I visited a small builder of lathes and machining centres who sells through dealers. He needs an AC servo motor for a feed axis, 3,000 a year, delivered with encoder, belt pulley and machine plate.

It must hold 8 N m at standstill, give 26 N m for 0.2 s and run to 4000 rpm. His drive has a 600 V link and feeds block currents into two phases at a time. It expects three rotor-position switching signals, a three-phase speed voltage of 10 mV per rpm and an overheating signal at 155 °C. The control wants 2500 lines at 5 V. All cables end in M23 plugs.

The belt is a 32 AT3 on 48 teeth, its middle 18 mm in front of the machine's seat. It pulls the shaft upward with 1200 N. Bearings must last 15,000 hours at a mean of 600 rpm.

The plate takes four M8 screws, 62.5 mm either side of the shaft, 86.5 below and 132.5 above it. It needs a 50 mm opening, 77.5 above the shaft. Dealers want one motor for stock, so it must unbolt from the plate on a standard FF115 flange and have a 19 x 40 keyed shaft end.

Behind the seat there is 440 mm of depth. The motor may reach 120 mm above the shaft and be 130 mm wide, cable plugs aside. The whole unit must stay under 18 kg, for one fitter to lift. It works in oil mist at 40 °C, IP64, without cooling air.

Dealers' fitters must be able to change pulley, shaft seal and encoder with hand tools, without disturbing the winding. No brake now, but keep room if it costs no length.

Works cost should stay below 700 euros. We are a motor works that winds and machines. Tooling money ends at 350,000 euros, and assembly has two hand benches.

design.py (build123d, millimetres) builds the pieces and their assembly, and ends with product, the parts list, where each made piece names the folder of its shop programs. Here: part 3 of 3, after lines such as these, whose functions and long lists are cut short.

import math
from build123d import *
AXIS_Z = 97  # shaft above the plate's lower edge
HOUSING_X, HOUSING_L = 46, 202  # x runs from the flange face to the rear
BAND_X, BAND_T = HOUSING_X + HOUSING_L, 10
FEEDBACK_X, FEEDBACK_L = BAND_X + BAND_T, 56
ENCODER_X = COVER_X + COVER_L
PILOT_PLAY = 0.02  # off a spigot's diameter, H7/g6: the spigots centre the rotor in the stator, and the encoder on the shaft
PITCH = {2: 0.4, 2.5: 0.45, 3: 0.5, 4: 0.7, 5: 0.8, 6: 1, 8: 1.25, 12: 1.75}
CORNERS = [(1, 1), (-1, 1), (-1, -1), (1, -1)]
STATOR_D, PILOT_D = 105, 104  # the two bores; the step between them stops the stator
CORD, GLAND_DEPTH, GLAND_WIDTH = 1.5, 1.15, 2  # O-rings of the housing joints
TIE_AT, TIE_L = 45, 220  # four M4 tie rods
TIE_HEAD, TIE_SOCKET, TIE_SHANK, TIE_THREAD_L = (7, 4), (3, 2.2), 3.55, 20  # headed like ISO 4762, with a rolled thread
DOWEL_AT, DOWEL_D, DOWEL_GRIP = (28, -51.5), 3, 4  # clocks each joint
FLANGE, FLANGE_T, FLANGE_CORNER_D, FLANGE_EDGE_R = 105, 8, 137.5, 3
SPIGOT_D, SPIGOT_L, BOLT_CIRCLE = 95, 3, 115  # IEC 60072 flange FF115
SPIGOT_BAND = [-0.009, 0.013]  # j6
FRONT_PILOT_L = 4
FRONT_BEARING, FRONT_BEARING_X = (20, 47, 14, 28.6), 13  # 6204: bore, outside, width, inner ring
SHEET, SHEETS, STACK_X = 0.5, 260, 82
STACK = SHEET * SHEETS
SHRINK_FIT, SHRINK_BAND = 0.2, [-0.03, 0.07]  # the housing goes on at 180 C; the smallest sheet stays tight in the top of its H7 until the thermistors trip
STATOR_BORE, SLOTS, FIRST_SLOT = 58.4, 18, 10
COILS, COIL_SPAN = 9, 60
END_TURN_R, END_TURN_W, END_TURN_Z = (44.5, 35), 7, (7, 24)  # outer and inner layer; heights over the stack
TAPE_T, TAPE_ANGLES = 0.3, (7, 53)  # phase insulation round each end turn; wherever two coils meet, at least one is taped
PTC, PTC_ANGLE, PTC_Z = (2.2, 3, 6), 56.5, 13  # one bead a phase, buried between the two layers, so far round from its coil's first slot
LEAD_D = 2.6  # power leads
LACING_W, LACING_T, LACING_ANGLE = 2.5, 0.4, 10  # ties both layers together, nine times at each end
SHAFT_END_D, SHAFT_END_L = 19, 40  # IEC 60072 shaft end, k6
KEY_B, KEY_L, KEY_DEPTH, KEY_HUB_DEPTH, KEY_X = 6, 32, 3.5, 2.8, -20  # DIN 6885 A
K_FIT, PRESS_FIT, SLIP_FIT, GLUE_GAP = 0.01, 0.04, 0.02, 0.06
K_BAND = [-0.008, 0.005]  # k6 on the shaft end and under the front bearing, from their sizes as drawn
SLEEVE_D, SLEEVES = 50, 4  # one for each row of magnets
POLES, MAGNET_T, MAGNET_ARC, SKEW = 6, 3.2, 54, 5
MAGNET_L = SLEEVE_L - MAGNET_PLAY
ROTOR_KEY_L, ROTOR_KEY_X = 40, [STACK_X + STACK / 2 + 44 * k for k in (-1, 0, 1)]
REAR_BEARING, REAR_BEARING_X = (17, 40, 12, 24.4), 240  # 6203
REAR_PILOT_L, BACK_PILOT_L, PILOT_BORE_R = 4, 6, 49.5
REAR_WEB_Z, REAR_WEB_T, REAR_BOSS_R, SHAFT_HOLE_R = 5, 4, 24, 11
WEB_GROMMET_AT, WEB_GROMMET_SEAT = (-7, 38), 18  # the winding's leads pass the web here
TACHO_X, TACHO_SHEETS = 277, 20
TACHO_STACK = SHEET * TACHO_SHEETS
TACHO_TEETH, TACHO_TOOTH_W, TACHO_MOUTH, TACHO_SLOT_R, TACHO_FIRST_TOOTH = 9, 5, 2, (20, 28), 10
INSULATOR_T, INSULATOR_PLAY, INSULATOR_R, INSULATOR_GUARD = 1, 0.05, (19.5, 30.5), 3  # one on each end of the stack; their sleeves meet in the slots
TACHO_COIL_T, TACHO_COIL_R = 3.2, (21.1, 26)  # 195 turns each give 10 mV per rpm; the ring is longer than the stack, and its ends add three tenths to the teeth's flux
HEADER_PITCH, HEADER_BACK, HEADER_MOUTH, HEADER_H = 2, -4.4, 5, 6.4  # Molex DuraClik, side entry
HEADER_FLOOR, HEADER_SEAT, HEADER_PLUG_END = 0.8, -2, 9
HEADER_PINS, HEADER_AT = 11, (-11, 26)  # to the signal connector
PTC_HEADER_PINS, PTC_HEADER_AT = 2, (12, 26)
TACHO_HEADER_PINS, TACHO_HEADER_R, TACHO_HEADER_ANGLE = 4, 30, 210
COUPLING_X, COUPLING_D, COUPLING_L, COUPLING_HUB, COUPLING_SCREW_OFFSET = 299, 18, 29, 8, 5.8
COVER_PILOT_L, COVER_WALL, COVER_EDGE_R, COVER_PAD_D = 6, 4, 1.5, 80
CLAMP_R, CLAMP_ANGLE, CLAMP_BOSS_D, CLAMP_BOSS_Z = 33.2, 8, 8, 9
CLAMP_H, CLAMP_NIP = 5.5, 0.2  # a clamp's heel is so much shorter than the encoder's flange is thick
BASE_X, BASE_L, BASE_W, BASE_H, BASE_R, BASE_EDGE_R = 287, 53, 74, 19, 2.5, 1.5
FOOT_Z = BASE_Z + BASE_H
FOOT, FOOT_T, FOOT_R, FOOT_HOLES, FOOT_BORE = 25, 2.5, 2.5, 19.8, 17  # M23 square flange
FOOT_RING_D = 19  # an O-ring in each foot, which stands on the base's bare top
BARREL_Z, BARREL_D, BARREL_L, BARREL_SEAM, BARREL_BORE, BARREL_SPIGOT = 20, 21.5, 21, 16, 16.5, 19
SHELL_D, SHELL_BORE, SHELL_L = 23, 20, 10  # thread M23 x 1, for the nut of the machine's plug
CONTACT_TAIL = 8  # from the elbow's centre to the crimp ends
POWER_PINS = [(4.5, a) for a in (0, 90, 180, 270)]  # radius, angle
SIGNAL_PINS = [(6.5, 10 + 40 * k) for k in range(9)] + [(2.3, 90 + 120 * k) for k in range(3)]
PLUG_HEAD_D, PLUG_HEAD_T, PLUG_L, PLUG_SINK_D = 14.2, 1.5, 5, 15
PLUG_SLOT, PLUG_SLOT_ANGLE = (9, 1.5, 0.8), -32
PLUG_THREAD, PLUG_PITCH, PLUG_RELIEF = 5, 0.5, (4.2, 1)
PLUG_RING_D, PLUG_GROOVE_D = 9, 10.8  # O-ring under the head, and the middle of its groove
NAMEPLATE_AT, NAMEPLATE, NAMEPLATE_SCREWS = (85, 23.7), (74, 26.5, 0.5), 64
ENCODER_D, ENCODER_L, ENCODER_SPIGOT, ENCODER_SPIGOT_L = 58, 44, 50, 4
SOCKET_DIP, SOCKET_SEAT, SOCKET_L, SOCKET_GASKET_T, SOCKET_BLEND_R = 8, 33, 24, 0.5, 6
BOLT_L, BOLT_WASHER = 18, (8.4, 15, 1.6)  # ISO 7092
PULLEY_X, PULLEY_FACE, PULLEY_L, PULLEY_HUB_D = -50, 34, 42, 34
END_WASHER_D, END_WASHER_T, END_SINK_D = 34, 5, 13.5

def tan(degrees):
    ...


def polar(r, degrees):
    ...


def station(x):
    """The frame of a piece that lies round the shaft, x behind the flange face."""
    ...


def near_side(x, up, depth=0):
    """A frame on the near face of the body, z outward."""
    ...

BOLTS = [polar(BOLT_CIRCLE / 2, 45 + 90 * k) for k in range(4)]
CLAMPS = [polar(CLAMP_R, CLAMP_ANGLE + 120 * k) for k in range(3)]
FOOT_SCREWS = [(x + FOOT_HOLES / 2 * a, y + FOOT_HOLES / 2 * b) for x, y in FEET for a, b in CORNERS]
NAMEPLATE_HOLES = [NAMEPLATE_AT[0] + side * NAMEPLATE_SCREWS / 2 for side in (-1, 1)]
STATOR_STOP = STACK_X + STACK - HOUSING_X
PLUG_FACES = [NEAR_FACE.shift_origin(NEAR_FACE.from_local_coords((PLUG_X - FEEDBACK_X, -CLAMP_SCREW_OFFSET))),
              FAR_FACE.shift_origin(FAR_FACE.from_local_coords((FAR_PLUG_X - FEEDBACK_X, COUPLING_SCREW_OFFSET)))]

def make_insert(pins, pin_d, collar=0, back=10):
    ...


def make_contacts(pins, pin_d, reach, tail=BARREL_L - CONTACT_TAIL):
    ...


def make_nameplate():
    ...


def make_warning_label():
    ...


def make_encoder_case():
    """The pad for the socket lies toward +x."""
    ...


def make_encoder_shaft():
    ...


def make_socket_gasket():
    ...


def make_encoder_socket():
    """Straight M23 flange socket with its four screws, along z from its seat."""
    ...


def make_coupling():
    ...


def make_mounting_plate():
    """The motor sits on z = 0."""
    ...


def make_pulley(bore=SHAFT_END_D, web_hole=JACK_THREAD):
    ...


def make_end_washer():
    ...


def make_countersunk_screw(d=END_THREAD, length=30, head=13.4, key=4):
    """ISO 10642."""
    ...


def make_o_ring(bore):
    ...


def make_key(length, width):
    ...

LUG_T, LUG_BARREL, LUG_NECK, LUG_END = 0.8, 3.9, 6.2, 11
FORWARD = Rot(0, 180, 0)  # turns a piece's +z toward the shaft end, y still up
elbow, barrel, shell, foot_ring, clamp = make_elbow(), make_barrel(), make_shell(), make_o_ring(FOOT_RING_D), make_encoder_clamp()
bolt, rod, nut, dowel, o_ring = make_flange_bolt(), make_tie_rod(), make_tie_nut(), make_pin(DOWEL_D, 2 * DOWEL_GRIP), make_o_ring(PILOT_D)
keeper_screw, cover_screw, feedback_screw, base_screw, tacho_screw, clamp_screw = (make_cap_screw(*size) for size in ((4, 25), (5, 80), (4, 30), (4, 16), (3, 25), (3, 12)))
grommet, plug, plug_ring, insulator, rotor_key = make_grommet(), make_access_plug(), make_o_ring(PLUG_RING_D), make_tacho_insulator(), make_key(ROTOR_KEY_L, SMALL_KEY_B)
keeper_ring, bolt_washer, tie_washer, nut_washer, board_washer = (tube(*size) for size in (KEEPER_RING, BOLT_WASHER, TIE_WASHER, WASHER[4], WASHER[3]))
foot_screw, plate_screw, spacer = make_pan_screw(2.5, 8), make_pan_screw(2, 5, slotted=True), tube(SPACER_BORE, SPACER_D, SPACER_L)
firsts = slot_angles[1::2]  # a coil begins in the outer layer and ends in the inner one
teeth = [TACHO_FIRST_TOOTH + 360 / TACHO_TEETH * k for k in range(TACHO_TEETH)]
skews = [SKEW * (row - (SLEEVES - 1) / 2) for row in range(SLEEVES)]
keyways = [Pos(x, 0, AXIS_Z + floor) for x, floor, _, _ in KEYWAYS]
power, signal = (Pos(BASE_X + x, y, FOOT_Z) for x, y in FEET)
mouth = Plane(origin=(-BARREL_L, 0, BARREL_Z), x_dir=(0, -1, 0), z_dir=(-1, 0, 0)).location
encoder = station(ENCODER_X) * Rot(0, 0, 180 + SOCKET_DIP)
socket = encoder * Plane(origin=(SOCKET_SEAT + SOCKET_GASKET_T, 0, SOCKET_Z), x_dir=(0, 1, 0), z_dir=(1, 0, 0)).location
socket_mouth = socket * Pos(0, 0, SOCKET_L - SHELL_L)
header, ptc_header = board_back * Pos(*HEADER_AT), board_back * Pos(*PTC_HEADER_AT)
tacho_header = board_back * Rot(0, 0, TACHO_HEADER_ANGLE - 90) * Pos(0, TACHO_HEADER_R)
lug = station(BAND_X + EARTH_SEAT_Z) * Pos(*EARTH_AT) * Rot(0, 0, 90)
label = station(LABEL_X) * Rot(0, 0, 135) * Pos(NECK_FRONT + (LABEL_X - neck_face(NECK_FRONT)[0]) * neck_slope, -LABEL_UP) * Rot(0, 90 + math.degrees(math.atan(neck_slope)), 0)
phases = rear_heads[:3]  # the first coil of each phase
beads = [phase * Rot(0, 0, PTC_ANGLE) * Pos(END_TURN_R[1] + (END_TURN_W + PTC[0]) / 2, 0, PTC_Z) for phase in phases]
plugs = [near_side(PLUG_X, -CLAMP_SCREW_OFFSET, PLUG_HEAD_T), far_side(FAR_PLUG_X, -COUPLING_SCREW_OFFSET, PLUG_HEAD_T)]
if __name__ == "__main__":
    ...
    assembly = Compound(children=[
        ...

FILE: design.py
        signal * mouth * make_contacts(SIGNAL_PINS, 1, SHELL_L - 2.5),  # Signal connector contacts-1
        *[Pos(BASE_X + x, y, FOOT_Z + FOOT_T) * foot_screw for x, y in FOOT_SCREWS],  # Connector screw
        *[place * Pos(0, 0, -GLAND_DEPTH / 2) * plug_ring for place in plugs],  # Plug O-ring
        *[place * Rot(0, 0, PLUG_SLOT_ANGLE) * plug for place in plugs],  # Access plug
        near_side(*NAMEPLATE_AT) * make_nameplate(),  # Nameplate-1
        *[near_side(x, NAMEPLATE_AT[1], -NAMEPLATE[2]) * Rot(0, 0, -55) * plate_screw for x in NAMEPLATE_HOLES],  # Nameplate screw
        label * make_warning_label(),  # Warning label-1

        station(COUPLING_X) * Rot(0, 0, -90) * make_coupling(),  # Coupling-1
        station(ENCODER_X - GLAND_DEPTH / 2) * make_o_ring(ENCODER_SPIGOT),  # Encoder O-ring-1
        encoder * make_encoder_case(),  # Encoder case-1
        encoder * make_encoder_shaft(),  # Encoder shaft-1
        socket * Pos(0, 0, -SOCKET_GASKET_T) * make_socket_gasket(),  # Encoder socket gasket-1
        socket * make_encoder_socket(),  # Encoder socket-1
        socket * Pos(0, 0, 7.75) * make_o_ring(SHELL_D - 2.4),  # Encoder socket seal-1
        socket_mouth * make_insert(SIGNAL_PINS, 1, back=3),  # Encoder insert-1
        socket_mouth * make_contacts(SIGNAL_PINS, 1, SHELL_L - 2.5, tail=2),  # Encoder contacts-1
        *[station(ENCODER_X + CLAMP_NIP) * Pos(*p) * clamp for p in CLAMPS],  # Encoder clamp
        *[station(ENCODER_X + CLAMP_NIP + CLAMP_H) * Pos(*p) * clamp_screw for p in CLAMPS],  # Clamp screw

        keyways[0] * make_key(KEY_L, KEY_B),  # Key-1
        station(PULLEY_X) * Rot(0, 0, 90) * make_pulley(),  # Pulley-1
        station(PULLEY_X) * FORWARD * make_end_washer(),  # End washer-1
        station(PULLEY_X - END_WASHER_T) * FORWARD * make_countersunk_screw(),  # Pulley screw-1
        station(0) * make_mounting_plate(),  # Mounting plate-1
        *[station(FLANGE_T) * Pos(*p) * bolt_washer for p in BOLTS],  # Flange washer
        *[station(FLANGE_T + BOLT_WASHER[2]) * Pos(*p) * bolt for p in BOLTS],  # Flange bolt
    ])

    def copies(piece, count):
        return [f"{piece}-{k + 1}" for k in range(count)]

    def at(place, *point):
        return [round(v, 2) for v in (place * Pos(*point)).position]

    def one_by_one(names, way, travel):
        return [{"put": [name], "from": way, "travel": travel} for name in names]

    def put(names, way, travel):
        return {"put": names, "from": way, "travel": travel}

    def fits(*faces):
        """Round faces of a piece, each as its diameter, a z on it and its band."""
        return {"features": [{"at": [-d / 2, 0, z], "size": band} for d, z, band in faces]}

    def lead(d, colour, *corners):
        """Laid from corner to corner, each rounded to three diameters."""
        points = [Vector(*corner) for corner in corners]
        ways = [(b - a).normalized() for a, b in zip(points, points[1:])]
        stops = [(points[0], ways[0])]
        for corner, before, after in zip(points[1:], ways, ways[1:]):
            reach = 3 * d * tan(before.get_angle(after) / 2)
            stops += [(corner - before * reach, before), (corner + after * reach, after)]
        return {"d": d, "finish": f"{colour} plastic", "through": [["frame", *[[round(v, 2) for v in vector] for vector in stop]] for stop in [*stops, (points[-1], ways[-1])]]}

    def into(foot, pin, below):
        """The last corners of a lead: from so far below the foot up through it, and forward into the crimp end of a contact."""
        x, y = polar(*pin)
        riser = 2.1 + y / 2, -0.85 * x
        return at(foot, *riser, -below), at(foot, *riser, BARREL_Z + y), at(foot, -CONTACT_TAIL, -x, BARREL_Z + y)

    def inside(x, r, angle):
        return at(station(x), *polar(r, angle))

    def through_web(place, before, behind):
        """Two corners in line with the web's grommet, so far before and behind the web's front; place is from the grommet's centre."""
        return [at(station(BAND_X + REAR_WEB_Z + z) * Pos(*WEB_GROMMET_AT), *place) for z in (-before, behind)]

    def jumper(d, x, way, start, end):
        """A sleeved run of winding wire from coil to coil, laid over their ends at x; start and end are (radius, angle)."""
        (r0, a0), (r1, a1) = start, end
        steps = round(abs(a1 - a0) / 30)
        over = [inside(x + way * 3.3 * d, r0 + (r1 - r0) * k / steps, a0 + (a1 - a0) * k / steps) for k in range(steps + 1)]
        return lead(d, "#e6d9a8", inside(x, r0, a0), *over, inside(x, r1, a1))

    FRONT, REAR, UP, NEAR, FAR = [-1, 0, 0], [1, 0, 0], [0, 0, 1], [0, -1, 0], [0, 1, 0]
    GREY = "#50565e paint"
    sheets, tacho_sheets = copies("Stator lamination", SHEETS), copies("Tacho lamination", TACHO_SHEETS)
    liners, wedges, coils = copies("Slot liner", SLOTS), copies("Slot wedge", SLOTS), copies("Stator coil", COILS)
    thermistors, lacings = copies("Thermistor", len(phases)), copies("Lacing", len(phases)) + copies("Head lacing", 2 * COILS - len(phases))
    tapes, insulators = copies("Rear phase tape", COILS) + copies("Front phase tape", COILS), copies("Tacho insulator", 2)
    sleeves, rotor_keys = copies("Rotor sleeve", SLEEVES), copies("Rotor key", len(ROTOR_KEY_X))
    magnets, tacho_coils = copies("Magnet", POLES * SLEEVES), copies("Tacho coil", TACHO_TEETH)
    headers, header_plugs = ["Header-1", "Tacho header-1", "Thermistor header-1"], ["Header plug-1", "Tacho plug-1", "Thermistor plug-1"]
    power_parts, signal_parts = ([f"{kind} connector {part}-1" for part in ("barrel", "shell", "insert", "contacts")] for kind in ("Power", "Signal"))
    encoder_parts = [f"Encoder {part}-1" for part in ("case", "shaft", "socket gasket", "socket", "socket seal", "insert", "contacts")]
    POWER = "round connector M23 power, 4 pins, 630 V 30 A, 40 A peak, 125 C, earth contact bonded to the shell"
    SIGNAL = "round connector M23 signal, 12 pins, 150 V 7 A"
    ENCODER = "incremental optical encoder, synchro flange 58, shaft 6, 2500 lines, 5 V, 100 C, radial M23 socket 12 pins"
    TAPE = {"bought": "aramid paper tape 12 x 0.13, class H, wound half-lapped", "material": "aramid paper", "finish": "#efe6c8 plastic", "grams": 0.5, "flexible": True}
    LACING = {"bought": "glass-fibre lacing tape 2.5 x 0.4, class H", "material": "glass fibre", "finish": "white plastic", "grams": 0.13, "flexible": True}
    END_TURNS = STACK_X + STACK + END_TURN_Z[1]

    # Supply and leads. The drive with its fuses, the tachometer's rectifier and the stop circuit are in the machine's cabinet.
    #   earth: power connector -> its spring to the barrel, and a 2.5 mm2 lead -> lug on the rear shield's spot face; bare joint faces, pads and feet bond the rest
    #   signal connector -> eleven leads -> plug on the Hall board, and from there:
    #     15 V, 20 mA, 0 V and three Hall signals
    #     tachometer, 40 V at 4000 rpm: three phases and the star point, on a plug of their own
    #     three PTC beads in series, 155 C, on a plug of their own; the drive then blocks its pulses
    #   5 V, 150 mA: the encoder's own socket
    # The power leads are laced to their coils, the thin ones set in the coils' resin; a pull from outside ends in the receptacles.
    # The power contacts are crimped on their leads and click into the insert; a release tool frees them.
    outer, inner = END_TURN_R
    starts, ends = [angle + 5 for angle in firsts], [angle + COIL_SPAN - 5 for angle in firsts]
    TACHO_FRONT, TACHO_BACK = TACHO_X - INSULATOR_T - TACHO_COIL_T, TACHO_X + TACHO_STACK + INSULATOR_T + TACHO_COIL_T / 2
    SIGNAL_ORDER = (0, 8, 1, 7, 11, 9, 10, 6, 3, 5, 4)  # contacts, in the order of the header's pins
    COLOURS = ("grey", "pink", "brown", "blue", "white", "orange", "yellow", "black", "red", "white", "white")

    def laced(phase, way):
        """A power lead begins on its coil and runs under the lacing."""
        return [inside(END_TURNS + TAPE_T + LEAD_D / 2, outer, firsts[phase] + LACING_ANGLE + way * turn) for turn in (-5, 7)]

    def from_bead(phase, side):
        return [at(beads[phase], 0, side * PTC[1] / 4, PTC[2] + z) for z in (0, 8.5)]

    def from_tooth(k, r):
        return [inside(TACHO_BACK, radius, teeth[k]) for radius in (TACHO_COIL_R[1], r)]

    def from_plug(place, pin, pins, out):
        """The first corners of a lead: out of its plug, and so far on."""
        return [at(place, HEADER_PITCH * (pin - (pins - 1) / 2), HEADER_PLUG_END + y, HEADER_H / 2 - 0.8) for y in (0, out)]

    def round_board(place, pin, pins, out):
        """From a plug round the board's edge to its front."""
        corners = from_plug(place, pin, pins, out)
        return [*corners, [TACHO_BACK, *corners[-1][1:]]]

    cables = [
        lead(LEAD_D, "black", *laced(0, 1), inside(END_TURNS + 7, outer, 72), *through_web((2.2, -0.6), 7, 9), *into(power, POWER_PINS[3], 35)),
        lead(LEAD_D, "blue", *laced(1, 1), *through_web((0, 2.3), 8, 10), *into(power, POWER_PINS[0], 30)),
        lead(LEAD_D, "brown", *laced(2, -1), *through_web((-2.2, -0.6), 7, 14), *into(power, POWER_PINS[1], 37)),
        lead(LEAD_D, "green", at(lug, LUG_END, 0, LUG_BARREL / 2), at(lug, 45, 0, LUG_BARREL / 2), *into(power, POWER_PINS[2], 36)),
        *[jumper(2, END_TURNS, 1, (inner, ends[k]), (outer, starts[k + 3])) for k in range(COILS - 3)],  # three coils in series in each phase
        *[jumper(2, END_TURNS, 1, (inner, ends[k] + 4), (inner, ends[k + 1])) for k in (COILS - 3, COILS - 2)],  # star point
        *[lead(1.1, colour, *from_plug(header, k, HEADER_PINS, 4), *into(signal, SIGNAL_PINS[n], 10)) for k, (n, colour) in enumerate(zip(SIGNAL_ORDER, COLOURS))],
        lead(1.1, "grey", *round_board(tacho_header, 3, TACHO_HEADER_PINS, 7), *from_tooth(4, 33)[::-1]),
        lead(1.1, "pink", *round_board(tacho_header, 2, TACHO_HEADER_PINS, 7), *from_tooth(5, 33)[::-1]),
        lead(1.1, "brown", *round_board(tacho_header, 1, TACHO_HEADER_PINS, 7), *from_tooth(6, 33)[::-1]),
        lead(1.1, "blue", *round_board(tacho_header, 0, TACHO_HEADER_PINS, 8), inside(TACHO_BACK, 47, 250), inside(TACHO_BACK, 47, 275), *from_tooth(7, 44)[::-1]),  # to the star point
        *[jumper(0.6, TACHO_FRONT, -1, (22, teeth[k]), (25.5, teeth[k] - 120)) for k in range(1, 7)],
        *[jumper(0.6, TACHO_FRONT, -1, (22, teeth[k] + 3), (22, teeth[k] + 40)) for k in (7, 8)],  # star point
        *[lead(1.1, "white", *from_bead(k, 1), *from_bead(k + 1, -1)[::-1]) for k in (0, 1)],
        *[lead(1.1, "white", *round_board(ptc_header, pin, PTC_HEADER_PINS, 8), *through_web((-0.7 * side, -2.9), 4, 18)[::-1], inside(END_TURNS + 3.5, 29, angle), *from_bead(phase, side)[::-1])
          for pin, phase, side, angle in ((1, 0, -1, 100), (0, 2, 1, 130))],
    ]

    product = {
        "name": "AC servo motor, frame 63, 8 N m, 4000 rpm, with encoder, pulley and machine plate",
        "yearly": 3000,
        "pieces": {
            "Front shield": {"folder": "front_shield", "material": "aluminium A380", "finish": GREY},
            "Stator housing": {"folder": "stator_housing", "material": "aluminium 6063-T6", "finish": GREY},
            "Rear shield": {"folder": "rear_shield", "material": "aluminium A380", "finish": "#5dbcc0 paint"},

            "Feedback housing": {"folder": "feedback_housing", "material": "aluminium 6063-T6", "finish": GREY,
                                 "threads": [{"male": False, "d": PLUG_THREAD, "pitch": PLUG_PITCH, "from": at(side.location, 0, 0, -PLUG_HEAD_T), "to": at(side.location, 0, 0, -PLUG_HEAD_T - PLUG_L)}
                                             for side in PLUG_FACES]},
            "Rear cover": {"folder": "rear_cover", "material": "aluminium A380", "finish": GREY},
            "Connector base": {"folder": "connector_base", "material": "aluminium A380", "finish": GREY},
            "Tie rod": {"folder": "tie_rod", "material": "bolt steel 23MnB4", "finish": "blackened steel",  # class 10.9, drawn to 3 kN
                        "threads": [{"male": True, "d": 4, "pitch": PITCH[4], "from": [0, 0, -TIE_L], "to": [0, 0, TIE_THREAD_L - TIE_L]}]},
            "Stator lamination": {"folder": "stator_lamination", "material": "electrical steel M400-50A", "finish": "steel"},
            "Slot liner": {"folder": "slot_liner", "material": "PET", "finish": "#efe6c8 plastic", "flexible": True},
            "Slot wedge": {"folder": "slot_wedge", "material": "PET", "finish": "#efe6c8 plastic", "flexible": True},
            "Shaft": {"folder": "shaft", "material": "steel C45", "finish": "bright steel"},
            "Rotor sleeve": {"folder": "rotor_sleeve", "material": "sintered steel", "finish": "steel"},
            "Balance ring": {"folder": "balance_ring", "material": "brass C360", "finish": "brass"},
            "Bearing keeper": {"folder": "bearing_keeper", "material": "alloy steel 42CrMo4", "finish": "zinc steel"},
            "Tacho hub": {"folder": "tacho_hub", "material": "free-cutting steel 11SMnPb30", "finish": "blackened steel"},
            "Tacho lamination": {"folder": "tacho_lamination", "material": "electrical steel M400-50A", "finish": "steel"},
            "Tacho insulator": {"folder": "tacho_insulator", "material": "PBT-GF30", "finish": "#e9e4d4 plastic"},
            "Hall board": {"folder": "hall_board", "material": "FR4", "finish": "green"},
            "Base gasket": {"folder": "base_gasket", "material": "rubber FKM", "finish": "black rubber"},
            "Access plug": {"folder": "access_plug", "material": "free-cutting steel 11SMnPb30", "finish": GREY,
                            "threads": [{"male": True, "d": PLUG_THREAD, "pitch": PLUG_PITCH, "from": [0, 0, -PLUG_L], "to": [0, 0, -PLUG_RELIEF[1]]}]},
            "Nameplate": {"folder": "nameplate", "material": "aluminium 5052-H32", "finish": "#bdb9a6 metal"},
            "Warning label": {"folder": "warning_label", "material": "PET", "finish": "#e8403c plastic"},
            "Mounting plate": {"folder": "mounting_plate", "material": "mild steel S235", "finish": "blackened steel"},
            "Pulley": {"folder": "pulley", "material": "sintered steel", "finish": "blackened steel"},
            "End washer": {"folder": "end_washer", "material": "free-cutting steel 11SMnPb30", "finish": "zinc steel"},

            "Stator coil": {"bought": "enamelled copper winding wire 2 x 0.95 mm, class H, 26 turns", "material": "copper", "finish": "copper", "grams": 131},
            "Tacho coil": {"bought": "enamelled copper winding wire 0.18 mm, 195 turns", "material": "copper", "finish": "copper", "grams": 2.1},
            "Thermistor": {"bought": "PTC thermistor DIN 44081, miniature, 155 C", "material": "ceramic", "finish": "blue plastic", "grams": 0.2},
            "Rear phase tape": TAPE,
            "Front phase tape": TAPE,
            "Lacing": LACING,
            "Head lacing": LACING,
            "Magnet": {"bought": f"arc magnet Sm2Co17, R28.2 x R25 x {MAGNET_L:.1f}, 54 degrees", "material": "samarium cobalt", "finish": "grey steel", "grams": 21.4},
            "Rotor bandage": {"bought": "aramid roving in epoxy resin", "material": "aramid fibre", "finish": "#c9a63c plastic", "grams": 16},
            "Tacho magnet": {"bought": "ring magnet 36 x 28 x 16, bonded SmCo, 0.45 T, 6 poles", "material": "bonded samarium cobalt", "finish": "black", "grams": 35},  # magnetised on its hub, from the keyway: its poles lie in line with the rotor's
            "Front bearing inner ring": {"bought": "BEARING 6204"},  # both are 2Z C3, greased for life, and drawn as two plain rings
            "Front bearing outer ring": {"bought": "BEARING 6204"},
            "Rear bearing inner ring": {"bought": "BEARING 6203"},
            "Rear bearing outer ring": {"bought": "BEARING 6203"},
            "Circlip": {"bought": "shaft circlip DIN 471 20 x 1.2, groove 19 x 1.3", "material": "spring steel", "finish": "blackened spring steel", "grams": 1.3},
            "Wave washer": {"bought": "wave spring washer for bearing 6203, 39.6 x 33.2 x 0.5, 70 N", "material": "spring steel", "finish": "bright steel", "grams": 1.4, "flexible": True},
            "Shaft seal": {"bought": "rotary shaft seal 20 x 35 x 7, type AS with dust lip, fkm, grease packed", "material": "rubber FKM", "finish": "black rubber", "grams": 10},
            "Key": {"bought": "parallel key DIN6885 A 6 x 6 x 32, steel C45", "material": "steel C45", "finish": "bright steel", "grams": 8.7},
            "Rotor key": {"bought": "parallel key DIN6885 A 4 x 4 x 40, steel C45", "material": "steel C45", "finish": "bright steel", "grams": 4.9},
            "Hub key": {"bought": "parallel key DIN6885 A 4 x 4 x 10, steel C45", "material": "steel C45", "finish": "bright steel", "grams": 1.1},
            "Front O-ring": {"bought": f"ORING {STATOR_D}x{CORD}", "material": "rubber FKM"},  # the housing reaches 110 C
            "Housing O-ring": {"bought": f"ORING {PILOT_D}x{CORD}", "material": "rubber FKM"},
            "Encoder O-ring": {"bought": f"ORING {ENCODER_SPIGOT}x{CORD}", "material": "rubber FKM"},
            "Bearing O-ring": {"bought": f"ORING {REAR_BEARING[1] - 0.5}x{CORD}", "material": "rubber FKM"},
            "Plug O-ring": {"bought": f"ORING {PLUG_RING_D}x{CORD}", "material": "rubber FKM"},
            "Keeper screw seal": {"bought": "flat sealing ring DIN 7603 4 x 8 x 1, copper, for M4", "material": "copper, annealed", "finish": "copper", "grams": 0.33},
            "Dowel": {"bought": "ISO2338 3x8"},
            "Long dowel": {"bought": f"ISO2338 {DOWEL_D}x{BAND_T + 2 * DOWEL_GRIP}"},
            # Every screw and nut but the earth screw and the two plugs goes in with thread-locking compound.
            "Tie rod washer": {"bought": "small plain washer ISO 7092 M4, 4.3 x 8 x 0.5, 300 HV", "material": "steel", "finish": "zinc steel", "grams": 0.14},
            "Tie nut washer": {"bought": "ISO7089 M4", "finish": GREY},
            "Tie nut": {"bought": "ISO4032 M4", "finish": GREY},
            "Cover screw": {"bought": "ISO4762 M5x80"},
            "Feedback screw": {"bought": "ISO4762 M4x30"},
            "Keeper screw": {"bought": "ISO4762 M4x25"},
            "Hub screw": {"bought": "ISO4762 M4x12"},
            "Tacho screw": {"bought": "ISO4762 M3x25"},
            "Tacho washer": {"bought": "ISO7089 M3"},
            "Earth screw": {"bought": "ISO7045 M4x8"},
            "Earth washer": {"bought": "spring lock washer M4, DIN 127 B, 4.1 x 7.6 x 0.9", "material": "zinc steel", "finish": "zinc steel", "grams": 0.19},
            "Base screw": {"bought": "ISO4762 M4x16", "finish": GREY},
            "Connector screw": {"bought": "ISO7045 M2.5x8", "finish": GREY},
            "Clamp screw": {"bought": "ISO4762 M3x12"},
            "Pulley screw": {"bought": "ISO10642 M6x30"},
            "Flange bolt": {"bought": f"ISO4017 M8x{BOLT_L}", "finish": "blackened steel"},
            "Flange washer": {"bought": "small plain washer ISO 7092 M8, 8.4 x 15 x 1.6", "material": "steel", "finish": "blackened steel", "grams": 1.5},
            "Nameplate screw": {"bought": "slotted pan head screw ISO 1580 M2 x 5", "material": "stainless steel 304", "finish": "bright steel", "grams": 0.2,
                                "threads": [{"male": True, "d": 2, "pitch": PITCH[2], "from": [0, 0, 0], "to": [0, 0, -5]}]},
            "Board spacer": {"bought": "aluminium round spacer M3 x 8, plain, outside 6", "material": "aluminium", "finish": "aluminium", "grams": 0.44},
            "Header": {"bought": "Molex DuraClik header 502352, 11 pins, 3 A, 125 C", "material": "PA46", "finish": "white plastic", "grams": 1.3},
            "Header plug": {"bought": "Molex DuraClik latching plug with crimp contacts, 11 pins, 3 A, 125 C", "material": "PBT", "finish": "white plastic", "grams": 1.4},
            "Tacho header": {"bought": "Molex DuraClik header 502352, 4 pins, 3 A, 125 C", "material": "PA46", "finish": "white plastic", "grams": 0.6},
            "Tacho plug": {"bought": "Molex DuraClik latching plug with crimp contacts, 4 pins, 3 A, 125 C", "material": "PBT", "finish": "white plastic", "grams": 0.6},
            "Thermistor header": {"bought": "Molex DuraClik header 502352, 2 pins, 3 A, 125 C", "material": "PA46", "finish": "white plastic", "grams": 0.4},
            "Thermistor plug": {"bought": "Molex DuraClik latching plug with crimp contacts, 2 pins, 3 A, 125 C", "material": "PBT", "finish": "white plastic", "grams": 0.4},
            "Earth lug": {"bought": "bare crimp ring terminal M4, 2.5 mm2", "material": "copper, tinned", "finish": "tin", "grams": 0.65},
            "Grommet": {"bought": "push-in silicone grommet for a 17.5 hole, bore 14", "material": "silicone", "finish": "black rubber", "grams": 0.7},
            "Web grommet": {"bought": "snap-in silicone grommet for a 12 hole in a 3 mm panel, bore 8", "material": "silicone", "finish": "black rubber", "grams": 0.7},
            "Connector gasket": {"bought": f"ORING {FOOT_RING_D}x{CORD}", "material": "rubber FKM"},
            "Connector elbow": {"bought": "angle housing for M23 receptacles, flange 25 x 25", "material": "zinc", "finish": GREY, "grams": 40},
            "Power connector barrel": {"bought": POWER, "material": "zinc", "finish": GREY, "grams": 15},
            "Power connector shell": {"bought": POWER, "material": "brass", "finish": "#c2bb8e metal", "grams": 9},
            "Power connector insert": {"bought": POWER, "material": "PA6-GF30 V0", "finish": "black plastic", "grams": 5},
            "Power connector contacts": {"bought": POWER, "material": "brass", "finish": "gold", "grams": 2.4},
            "Power connector earth spring": {"bought": POWER, "material": "phosphor bronze", "finish": "tin", "grams": 0.05},
            "Signal connector barrel": {"bought": SIGNAL, "material": "zinc", "finish": GREY, "grams": 15},
            "Signal connector shell": {"bought": SIGNAL, "material": "brass", "finish": "#c2bb8e metal", "grams": 9},
            "Signal connector insert": {"bought": SIGNAL, "material": "PBT-GF30 V0", "finish": "#a39a78 plastic", "grams": 4},
            "Signal connector contacts": {"bought": SIGNAL, "material": "brass", "finish": "gold", "grams": 1.6},
            "Coupling": {"bought": "metal bellows coupling 18 x 29, bores 6, clamp hubs, 0.5 N m", "material": "stainless steel 304", "finish": "bright steel", "grams": 14},
            "Encoder case": {"bought": ENCODER, "material": "aluminium", "finish": "aluminium", "grams": 245},
            "Encoder shaft": {"bought": ENCODER, "material": "stainless steel", "finish": "bright steel", "grams": 5.7},
            "Encoder socket": {"bought": ENCODER, "material": "brass", "finish": "#c9bd9a metal", "grams": 38},
            "Encoder socket gasket": {"bought": ENCODER, "material": "rubber", "finish": "black rubber", "grams": 0.2},
            "Encoder socket seal": {"bought": ENCODER, "material": "rubber", "finish": "black rubber", "grams": 0.2},
            "Encoder insert": {"bought": ENCODER, "material": "PBT-GF30 V0", "finish": "#5a4f30 plastic", "grams": 2},
            "Encoder contacts": {"bought": ENCODER, "material": "brass", "finish": "gold", "grams": 1},
            "Encoder clamp": {"bought": "synchro clamp 12 x 5.5 for M3", "material": "stainless steel 303", "finish": "bright steel", "grams": 3},
        },
        "bodies": {
            "frame": ["Mounting plate-1"],
            "rotor": ["Shaft-1", *rotor_keys, *sleeves, *copies("Balance ring", 2), *magnets, "Rotor bandage-1", "Front bearing inner ring-1", "Rear bearing inner ring-1",
                      "Circlip-1", "Hub key-1", "Tacho hub-1", "Tacho magnet-1", "Hub screw-1", "Coupling-1", "Encoder shaft-1", "Key-1", "Pulley-1", "End washer-1", "Pulley screw-1"],
        },
        "joins": [
            *[[a, b, "glue"] for stack in (sheets, tacho_sheets) for a, b in zip(stack, stack[1:])],  # bonding varnish
            *[[sheet, "Stator housing-1", "press"] for sheet in sheets],  # shrunk in
            *[[piece, sheets[0], "glue"] for piece in liners],
            *[[wedges[(2 * k + side) % SLOTS], piece, "glue"] for k, piece in enumerate(coils) for side in (1, 4)],
            *[[piece, liners[2 * k + 1], "glue"] for k, piece in enumerate(coils)],
            *[[piece, coil_name, "glue"] for piece, coil_name in zip(thermistors, coils)],
            *[[piece, coil_name, "glue"] for piece, coil_name in zip(tapes, 2 * coils)],
            *[[piece, tape, "glue"] for piece, tape in zip(lacings, tapes)],  # knotted round two end turns, then set in the resin
            [insulators[0], tacho_sheets[0], "glue"], [insulators[1], tacho_sheets[-1], "glue"],  # varnished with the coils
            *[[piece, insulators[0], "glue"] for piece in tacho_coils],
            *[[piece, "Shaft-1", "press"] for piece in (*sleeves, *copies("Balance ring", 2), "Front bearing inner ring-1", "Rear bearing inner ring-1")],
            *[[piece, "Shaft-1", "press"] for piece in ("Key-1", "Hub key-1", *rotor_keys)],  # a light drive fit, h9 in N9, drawn at its nominal size
            ["Balance ring-1", "Rotor sleeve-1", "glue"], ["Balance ring-2", f"Rotor sleeve-{SLEEVES}", "glue"],  # hot brass loses half its grip
            *[[piece, sleeves[k // POLES], "glue"] for k, piece in enumerate(magnets)],
            *[["Rotor bandage-1", piece, "glue"] for piece in magnets[::POLES]],
            ["Circlip-1", "Shaft-1", "snap"], ["Shaft seal-1", "Front shield-1", "press"], ["Bearing O-ring-1", "Rear bearing outer ring-1", "press"],
            ["Dowel-1", "Front shield-1", "press"], ["Dowel-2", "Rear cover-1", "press"], ["Long dowel-1", "Rear shield-1", "press"],  # m6, drawn at their nominal size
            ["Tacho magnet-1", "Tacho hub-1", "glue"], ["Tacho hub-1", "Shaft-1", "clamp"],
            ["Coupling-1", "Shaft-1", "clamp"], ["Coupling-1", "Encoder shaft-1", "clamp"],
            *[[piece, "Encoder case-1", "clamp"] for piece in copies("Encoder clamp", 3)],
            ["Power connector barrel-1", "Connector elbow-1", "press"], ["Signal connector barrel-1", "Connector elbow-2", "press"],  # a barrel comes loose, and goes in with sealant once its elbow is screwed down
            *[[piece, "Hall board-1", "solder"] for piece in headers], *[[piece, mate, "snap"] for piece, mate in zip(header_plugs, headers)],
            *[[piece, "Connector base-1", "press"] for piece in copies("Grommet", 2)], ["Web grommet-1", "Rear shield-1", "snap"], ["Warning label-1", "Front shield-1", "glue"],
        ],
        "tolerances": {
            "Stator lamination": fits((STATOR_D + SHRINK_FIT, SHEET / 2, SHRINK_BAND)),
            "Stator housing": fits((STATOR_D, STATOR_STOP / 2, "H7"), (PILOT_D, HOUSING_L - REAR_PILOT_L, "H7")),
            "Front shield": fits((SPIGOT_D, -SPIGOT_L / 2, SPIGOT_BAND), (STATOR_D - PILOT_PLAY, HOUSING_X + FRONT_PILOT_L / 2, "js6")),
            "Rear shield": fits((PILOT_D - PILOT_PLAY, -REAR_PILOT_L / 2, "js6"), (PILOT_D - PILOT_PLAY, BAND_T + BACK_PILOT_L / 2, "js6")),
            "Feedback housing": fits((PILOT_D, BACK_PILOT_L / 2, "H7"), (PILOT_D, FEEDBACK_L - COVER_PILOT_L / 2, "H7")),
            "Rear cover": fits((PILOT_D - PILOT_PLAY, -COVER_PILOT_L / 2, "js6")),
            "Shaft": fits((SHAFT_END_D + K_FIT, KEY_X, K_BAND), (FRONT_BEARING[0] + K_FIT, FRONT_BEARING_X + FRONT_BEARING[2] / 2, K_BAND)),
        },
        "joints": [{"name": "shaft", "type": "hinge", "on": "frame", "moves": "rotor", "at": [0, 0, AXIS_Z], "axis": REAR}],
        "drives": [{"joint": "shaft", "by": [sheets[SHEETS // 2], magnets[2 * POLES]], "rated": 8, "peak": 26, "speed": 24000, "brake": False}],
        "tools": [{"on": "Pulley-1", "at": [PULLEY_X + PULLEY_FACE / 2, 0, AXIS_Z], "payload_kg": 120}],
        "cables": cables,
        "order": [
            {"put": ["Front shield-1"]},
            put(["Dowel-1"], REAR, 15),
            {"group": "rotor", "steps": [
                {"put": ["Shaft-1"]},
                put(["Balance ring-1"], REAR, 240),
                put(rotor_keys, UP, 10),
                *one_by_one([*sleeves, "Balance ring-2"], REAR, 240),
                *[put([piece], [0, *polar(1, 360 / POLES * (k % POLES) + skews[k // POLES])], 30) for k, piece in enumerate(magnets)],
                {"put": ["Rotor bandage-1"], "in_place": "wound"},
                put(["Bearing keeper-1"], FRONT, 80),
                put(["Front bearing inner ring-1", "Front bearing outer ring-1"], FRONT, 75),
                put(["Circlip-1"], FRONT, 60),
                put(["Rear bearing inner ring-1", "Rear bearing outer ring-1"], REAR, 75)]},
            put(["@rotor"], REAR, 100),
            put(copies("Keeper screw seal", 4), FRONT, 15),
            put(copies("Keeper screw", 4), FRONT, 40),
            put(["Shaft seal-1"], FRONT, 50),
            put(["Front O-ring-1"], REAR, 270),
            {"group": "stator", "steps": [
                {"put": [sheets[0]]},
                *one_by_one(sheets[1:], REAR, 5),
                put(liners, REAR, STACK + 10),
                put(wedges, REAR, STACK + 10),
                *[{"put": [piece], "in_place": "wound"} for piece in coils + tapes],
                put(thermistors, REAR, 15),
                *[{"put": [piece], "in_place": "tied"} for piece in lacings]]},
            {"group": "housed stator", "steps": [{"put": ["Stator housing-1"]}, put(["@stator"], FRONT, 200)]},
            put(["@housed stator"], REAR, 270),
            {"group": "rear shield", "steps": [
                {"put": ["Rear shield-1"]},
                put(["Long dowel-1"], REAR, 20),
                put(["Wave washer-1", "Housing O-ring-1", "Web grommet-1"], FRONT, 25),
                put(["Bearing O-ring-1"], FRONT, 15)]},
            put(["@rear shield"], REAR, 75),
            *[{"group": f"tie rod {k}", "steps": [{"put": [f"Tie rod-{k}"]}, put([f"Tie rod washer-{k}"], FRONT, TIE_L + 2)]} for k in range(1, 5)],
            *one_by_one([f"@tie rod {k}" for k in range(1, 5)], REAR, TIE_L + 10),
            *[{"put": [f"{piece}-{k + 1}"], "path": [[-8, 0, 0], [0, 30 * a, 30 * b]]} for piece in ("Tie nut washer", "Tie nut") for k, (a, b) in enumerate(CORNERS)],
            *one_by_one(["Earth lug-1", "Earth washer-1"], REAR, 55),
            put(["Earth screw-1"], REAR, 60),
            put(["Hub key-1"], UP, 10),
            {"group": "tacho rotor", "steps": [{"put": ["Tacho hub-1"]}, put(["Tacho magnet-1"], REAR, 20), put(["Hub screw-1"], NEAR, 30)]},
            put(["@tacho rotor"], REAR, 55),
            {"group": "tacho stator", "steps": [
                {"put": [tacho_sheets[0]]},
                *one_by_one(tacho_sheets[1:], REAR, 5),
                put(insulators[:1], FRONT, 10),
                put(insulators[1:], REAR, 10),
                *[{"put": [piece], "in_place": "wound"} for piece in tacho_coils]]},
            put(["@tacho stator"], REAR, 40),
            put(copies("Board spacer", 3), REAR, 25),
            {"group": "board", "steps": [{"put": ["Hall board-1"]}, put(headers, REAR, 10)]},
            put(["@board"], REAR, 20),
            put(copies("Tacho washer", 3), REAR, 15),
            put(copies("Tacho screw", 3), REAR, 40),  # timing: with the shaft driven, board and tachometer are turned in their slots to the winding's voltage, and screwed tight
            put(["Tacho plug-1"], [0, *polar(1, TACHO_HEADER_ANGLE)], 15),
            put(["Thermistor plug-1"], UP, 15),
            put(["Housing O-ring-2"], REAR, 55),
            put(["Feedback housing-1"], REAR, 55),
            put(copies("Feedback screw", 2), REAR, 70),
            put(["Base gasket-1"], UP, 10),
            {"group": "base", "steps": [
                {"put": ["Connector base-1"]},
                put(copies("Grommet", 2), [0, 0, -1], 25),
                put(copies("Connector gasket", 2), UP, 10),
                put(copies("Connector elbow", 2), UP, 40),
                put(copies("Connector screw", 8), UP, 40),
                put(signal_parts, FRONT, 40)]},
            put(["@base"], UP, 20),
            put(copies("Base screw", 4), UP, 35),
            put([*power_parts, "Power connector earth spring-1"], FRONT, 20),
            {"put": ["Header plug-1"], "path": [[0, 0, 8], [25, 0, 0]]},
            {"group": "cover", "steps": [{"put": ["Rear cover-1"]}, put(["Dowel-2", "Housing O-ring-3"], FRONT, 15)]},
            put(["@cover"], REAR, 15),
            put(copies("Cover screw", 4), REAR, 95),
            {"group": "encoder", "steps": [{"put": encoder_parts}, put(["Coupling-1"], FRONT, 15), put(["Encoder O-ring-1"], FRONT, 40)]},
            put(["@encoder"], REAR, 45),
            *[put([f"Encoder clamp-{k + 1}"], [0, *polar(1, CLAMP_ANGLE + 120 * k)], 40) for k in range(3)],
            put(copies("Clamp screw", 3), REAR, 55),
            *one_by_one(["Plug O-ring-2", "Access plug-2"], FAR, 15),  # after the coupling's screw has been tightened through its hole
            put(["Plug O-ring-1", "Nameplate-1"], NEAR, 10),
            put(["Access plug-1", *copies("Nameplate screw", 2)], NEAR, 15),
            put(["Warning label-1"], [0, -1, 1], 30),
            put(["Key-1"], UP, 15),
            put(["Pulley-1"], FRONT, 40),
            put(["End washer-1"], FRONT, 10),
            put(["Pulley screw-1"], FRONT, 35),
            put(["Mounting plate-1"], FRONT, 65),
            *[{"group": f"bolt {k}", "steps": [{"put": [f"Flange bolt-{k}"]}, put([f"Flange washer-{k}"], FRONT, BOLT_L + 2)]} for k in range(1, 5)],
            *[{"put": [f"@bolt {k + 1}"], "path": [[BOLT_L - 1, 0, 0], [0, 30 * a, 30 * b]]} for k, (a, b) in enumerate(CORNERS)],
        ],
        "show": [{"move": {"shaft": 360}, "seconds": 1.5}, {"move": {"shaft": 90}, "seconds": 1}, {"move": {"shaft": 1440}, "seconds": 2, "steady": True}, {"move": {"shaft": 0}, "seconds": 2}],
        "carries": [{"on": ["Pulley-1"], "newtons": 1200, "way": UP}],  # the belt, tensioned for 26 N m, pulls toward the ball screw; belt, tensioner and guard are the machine's
        "stands": False,
        "mounted": ["Mounting plate-1"],
        "part_of": "feed axis of a machine tool",
        "spec": {
            "grams": 14300,
            "volts": 600, "ip": 64,
            "loads": [{"joint": "shaft", "newton_metres": 26}],
            "mates": [["Front shield-1", "PCD 115"]],
        },
    }
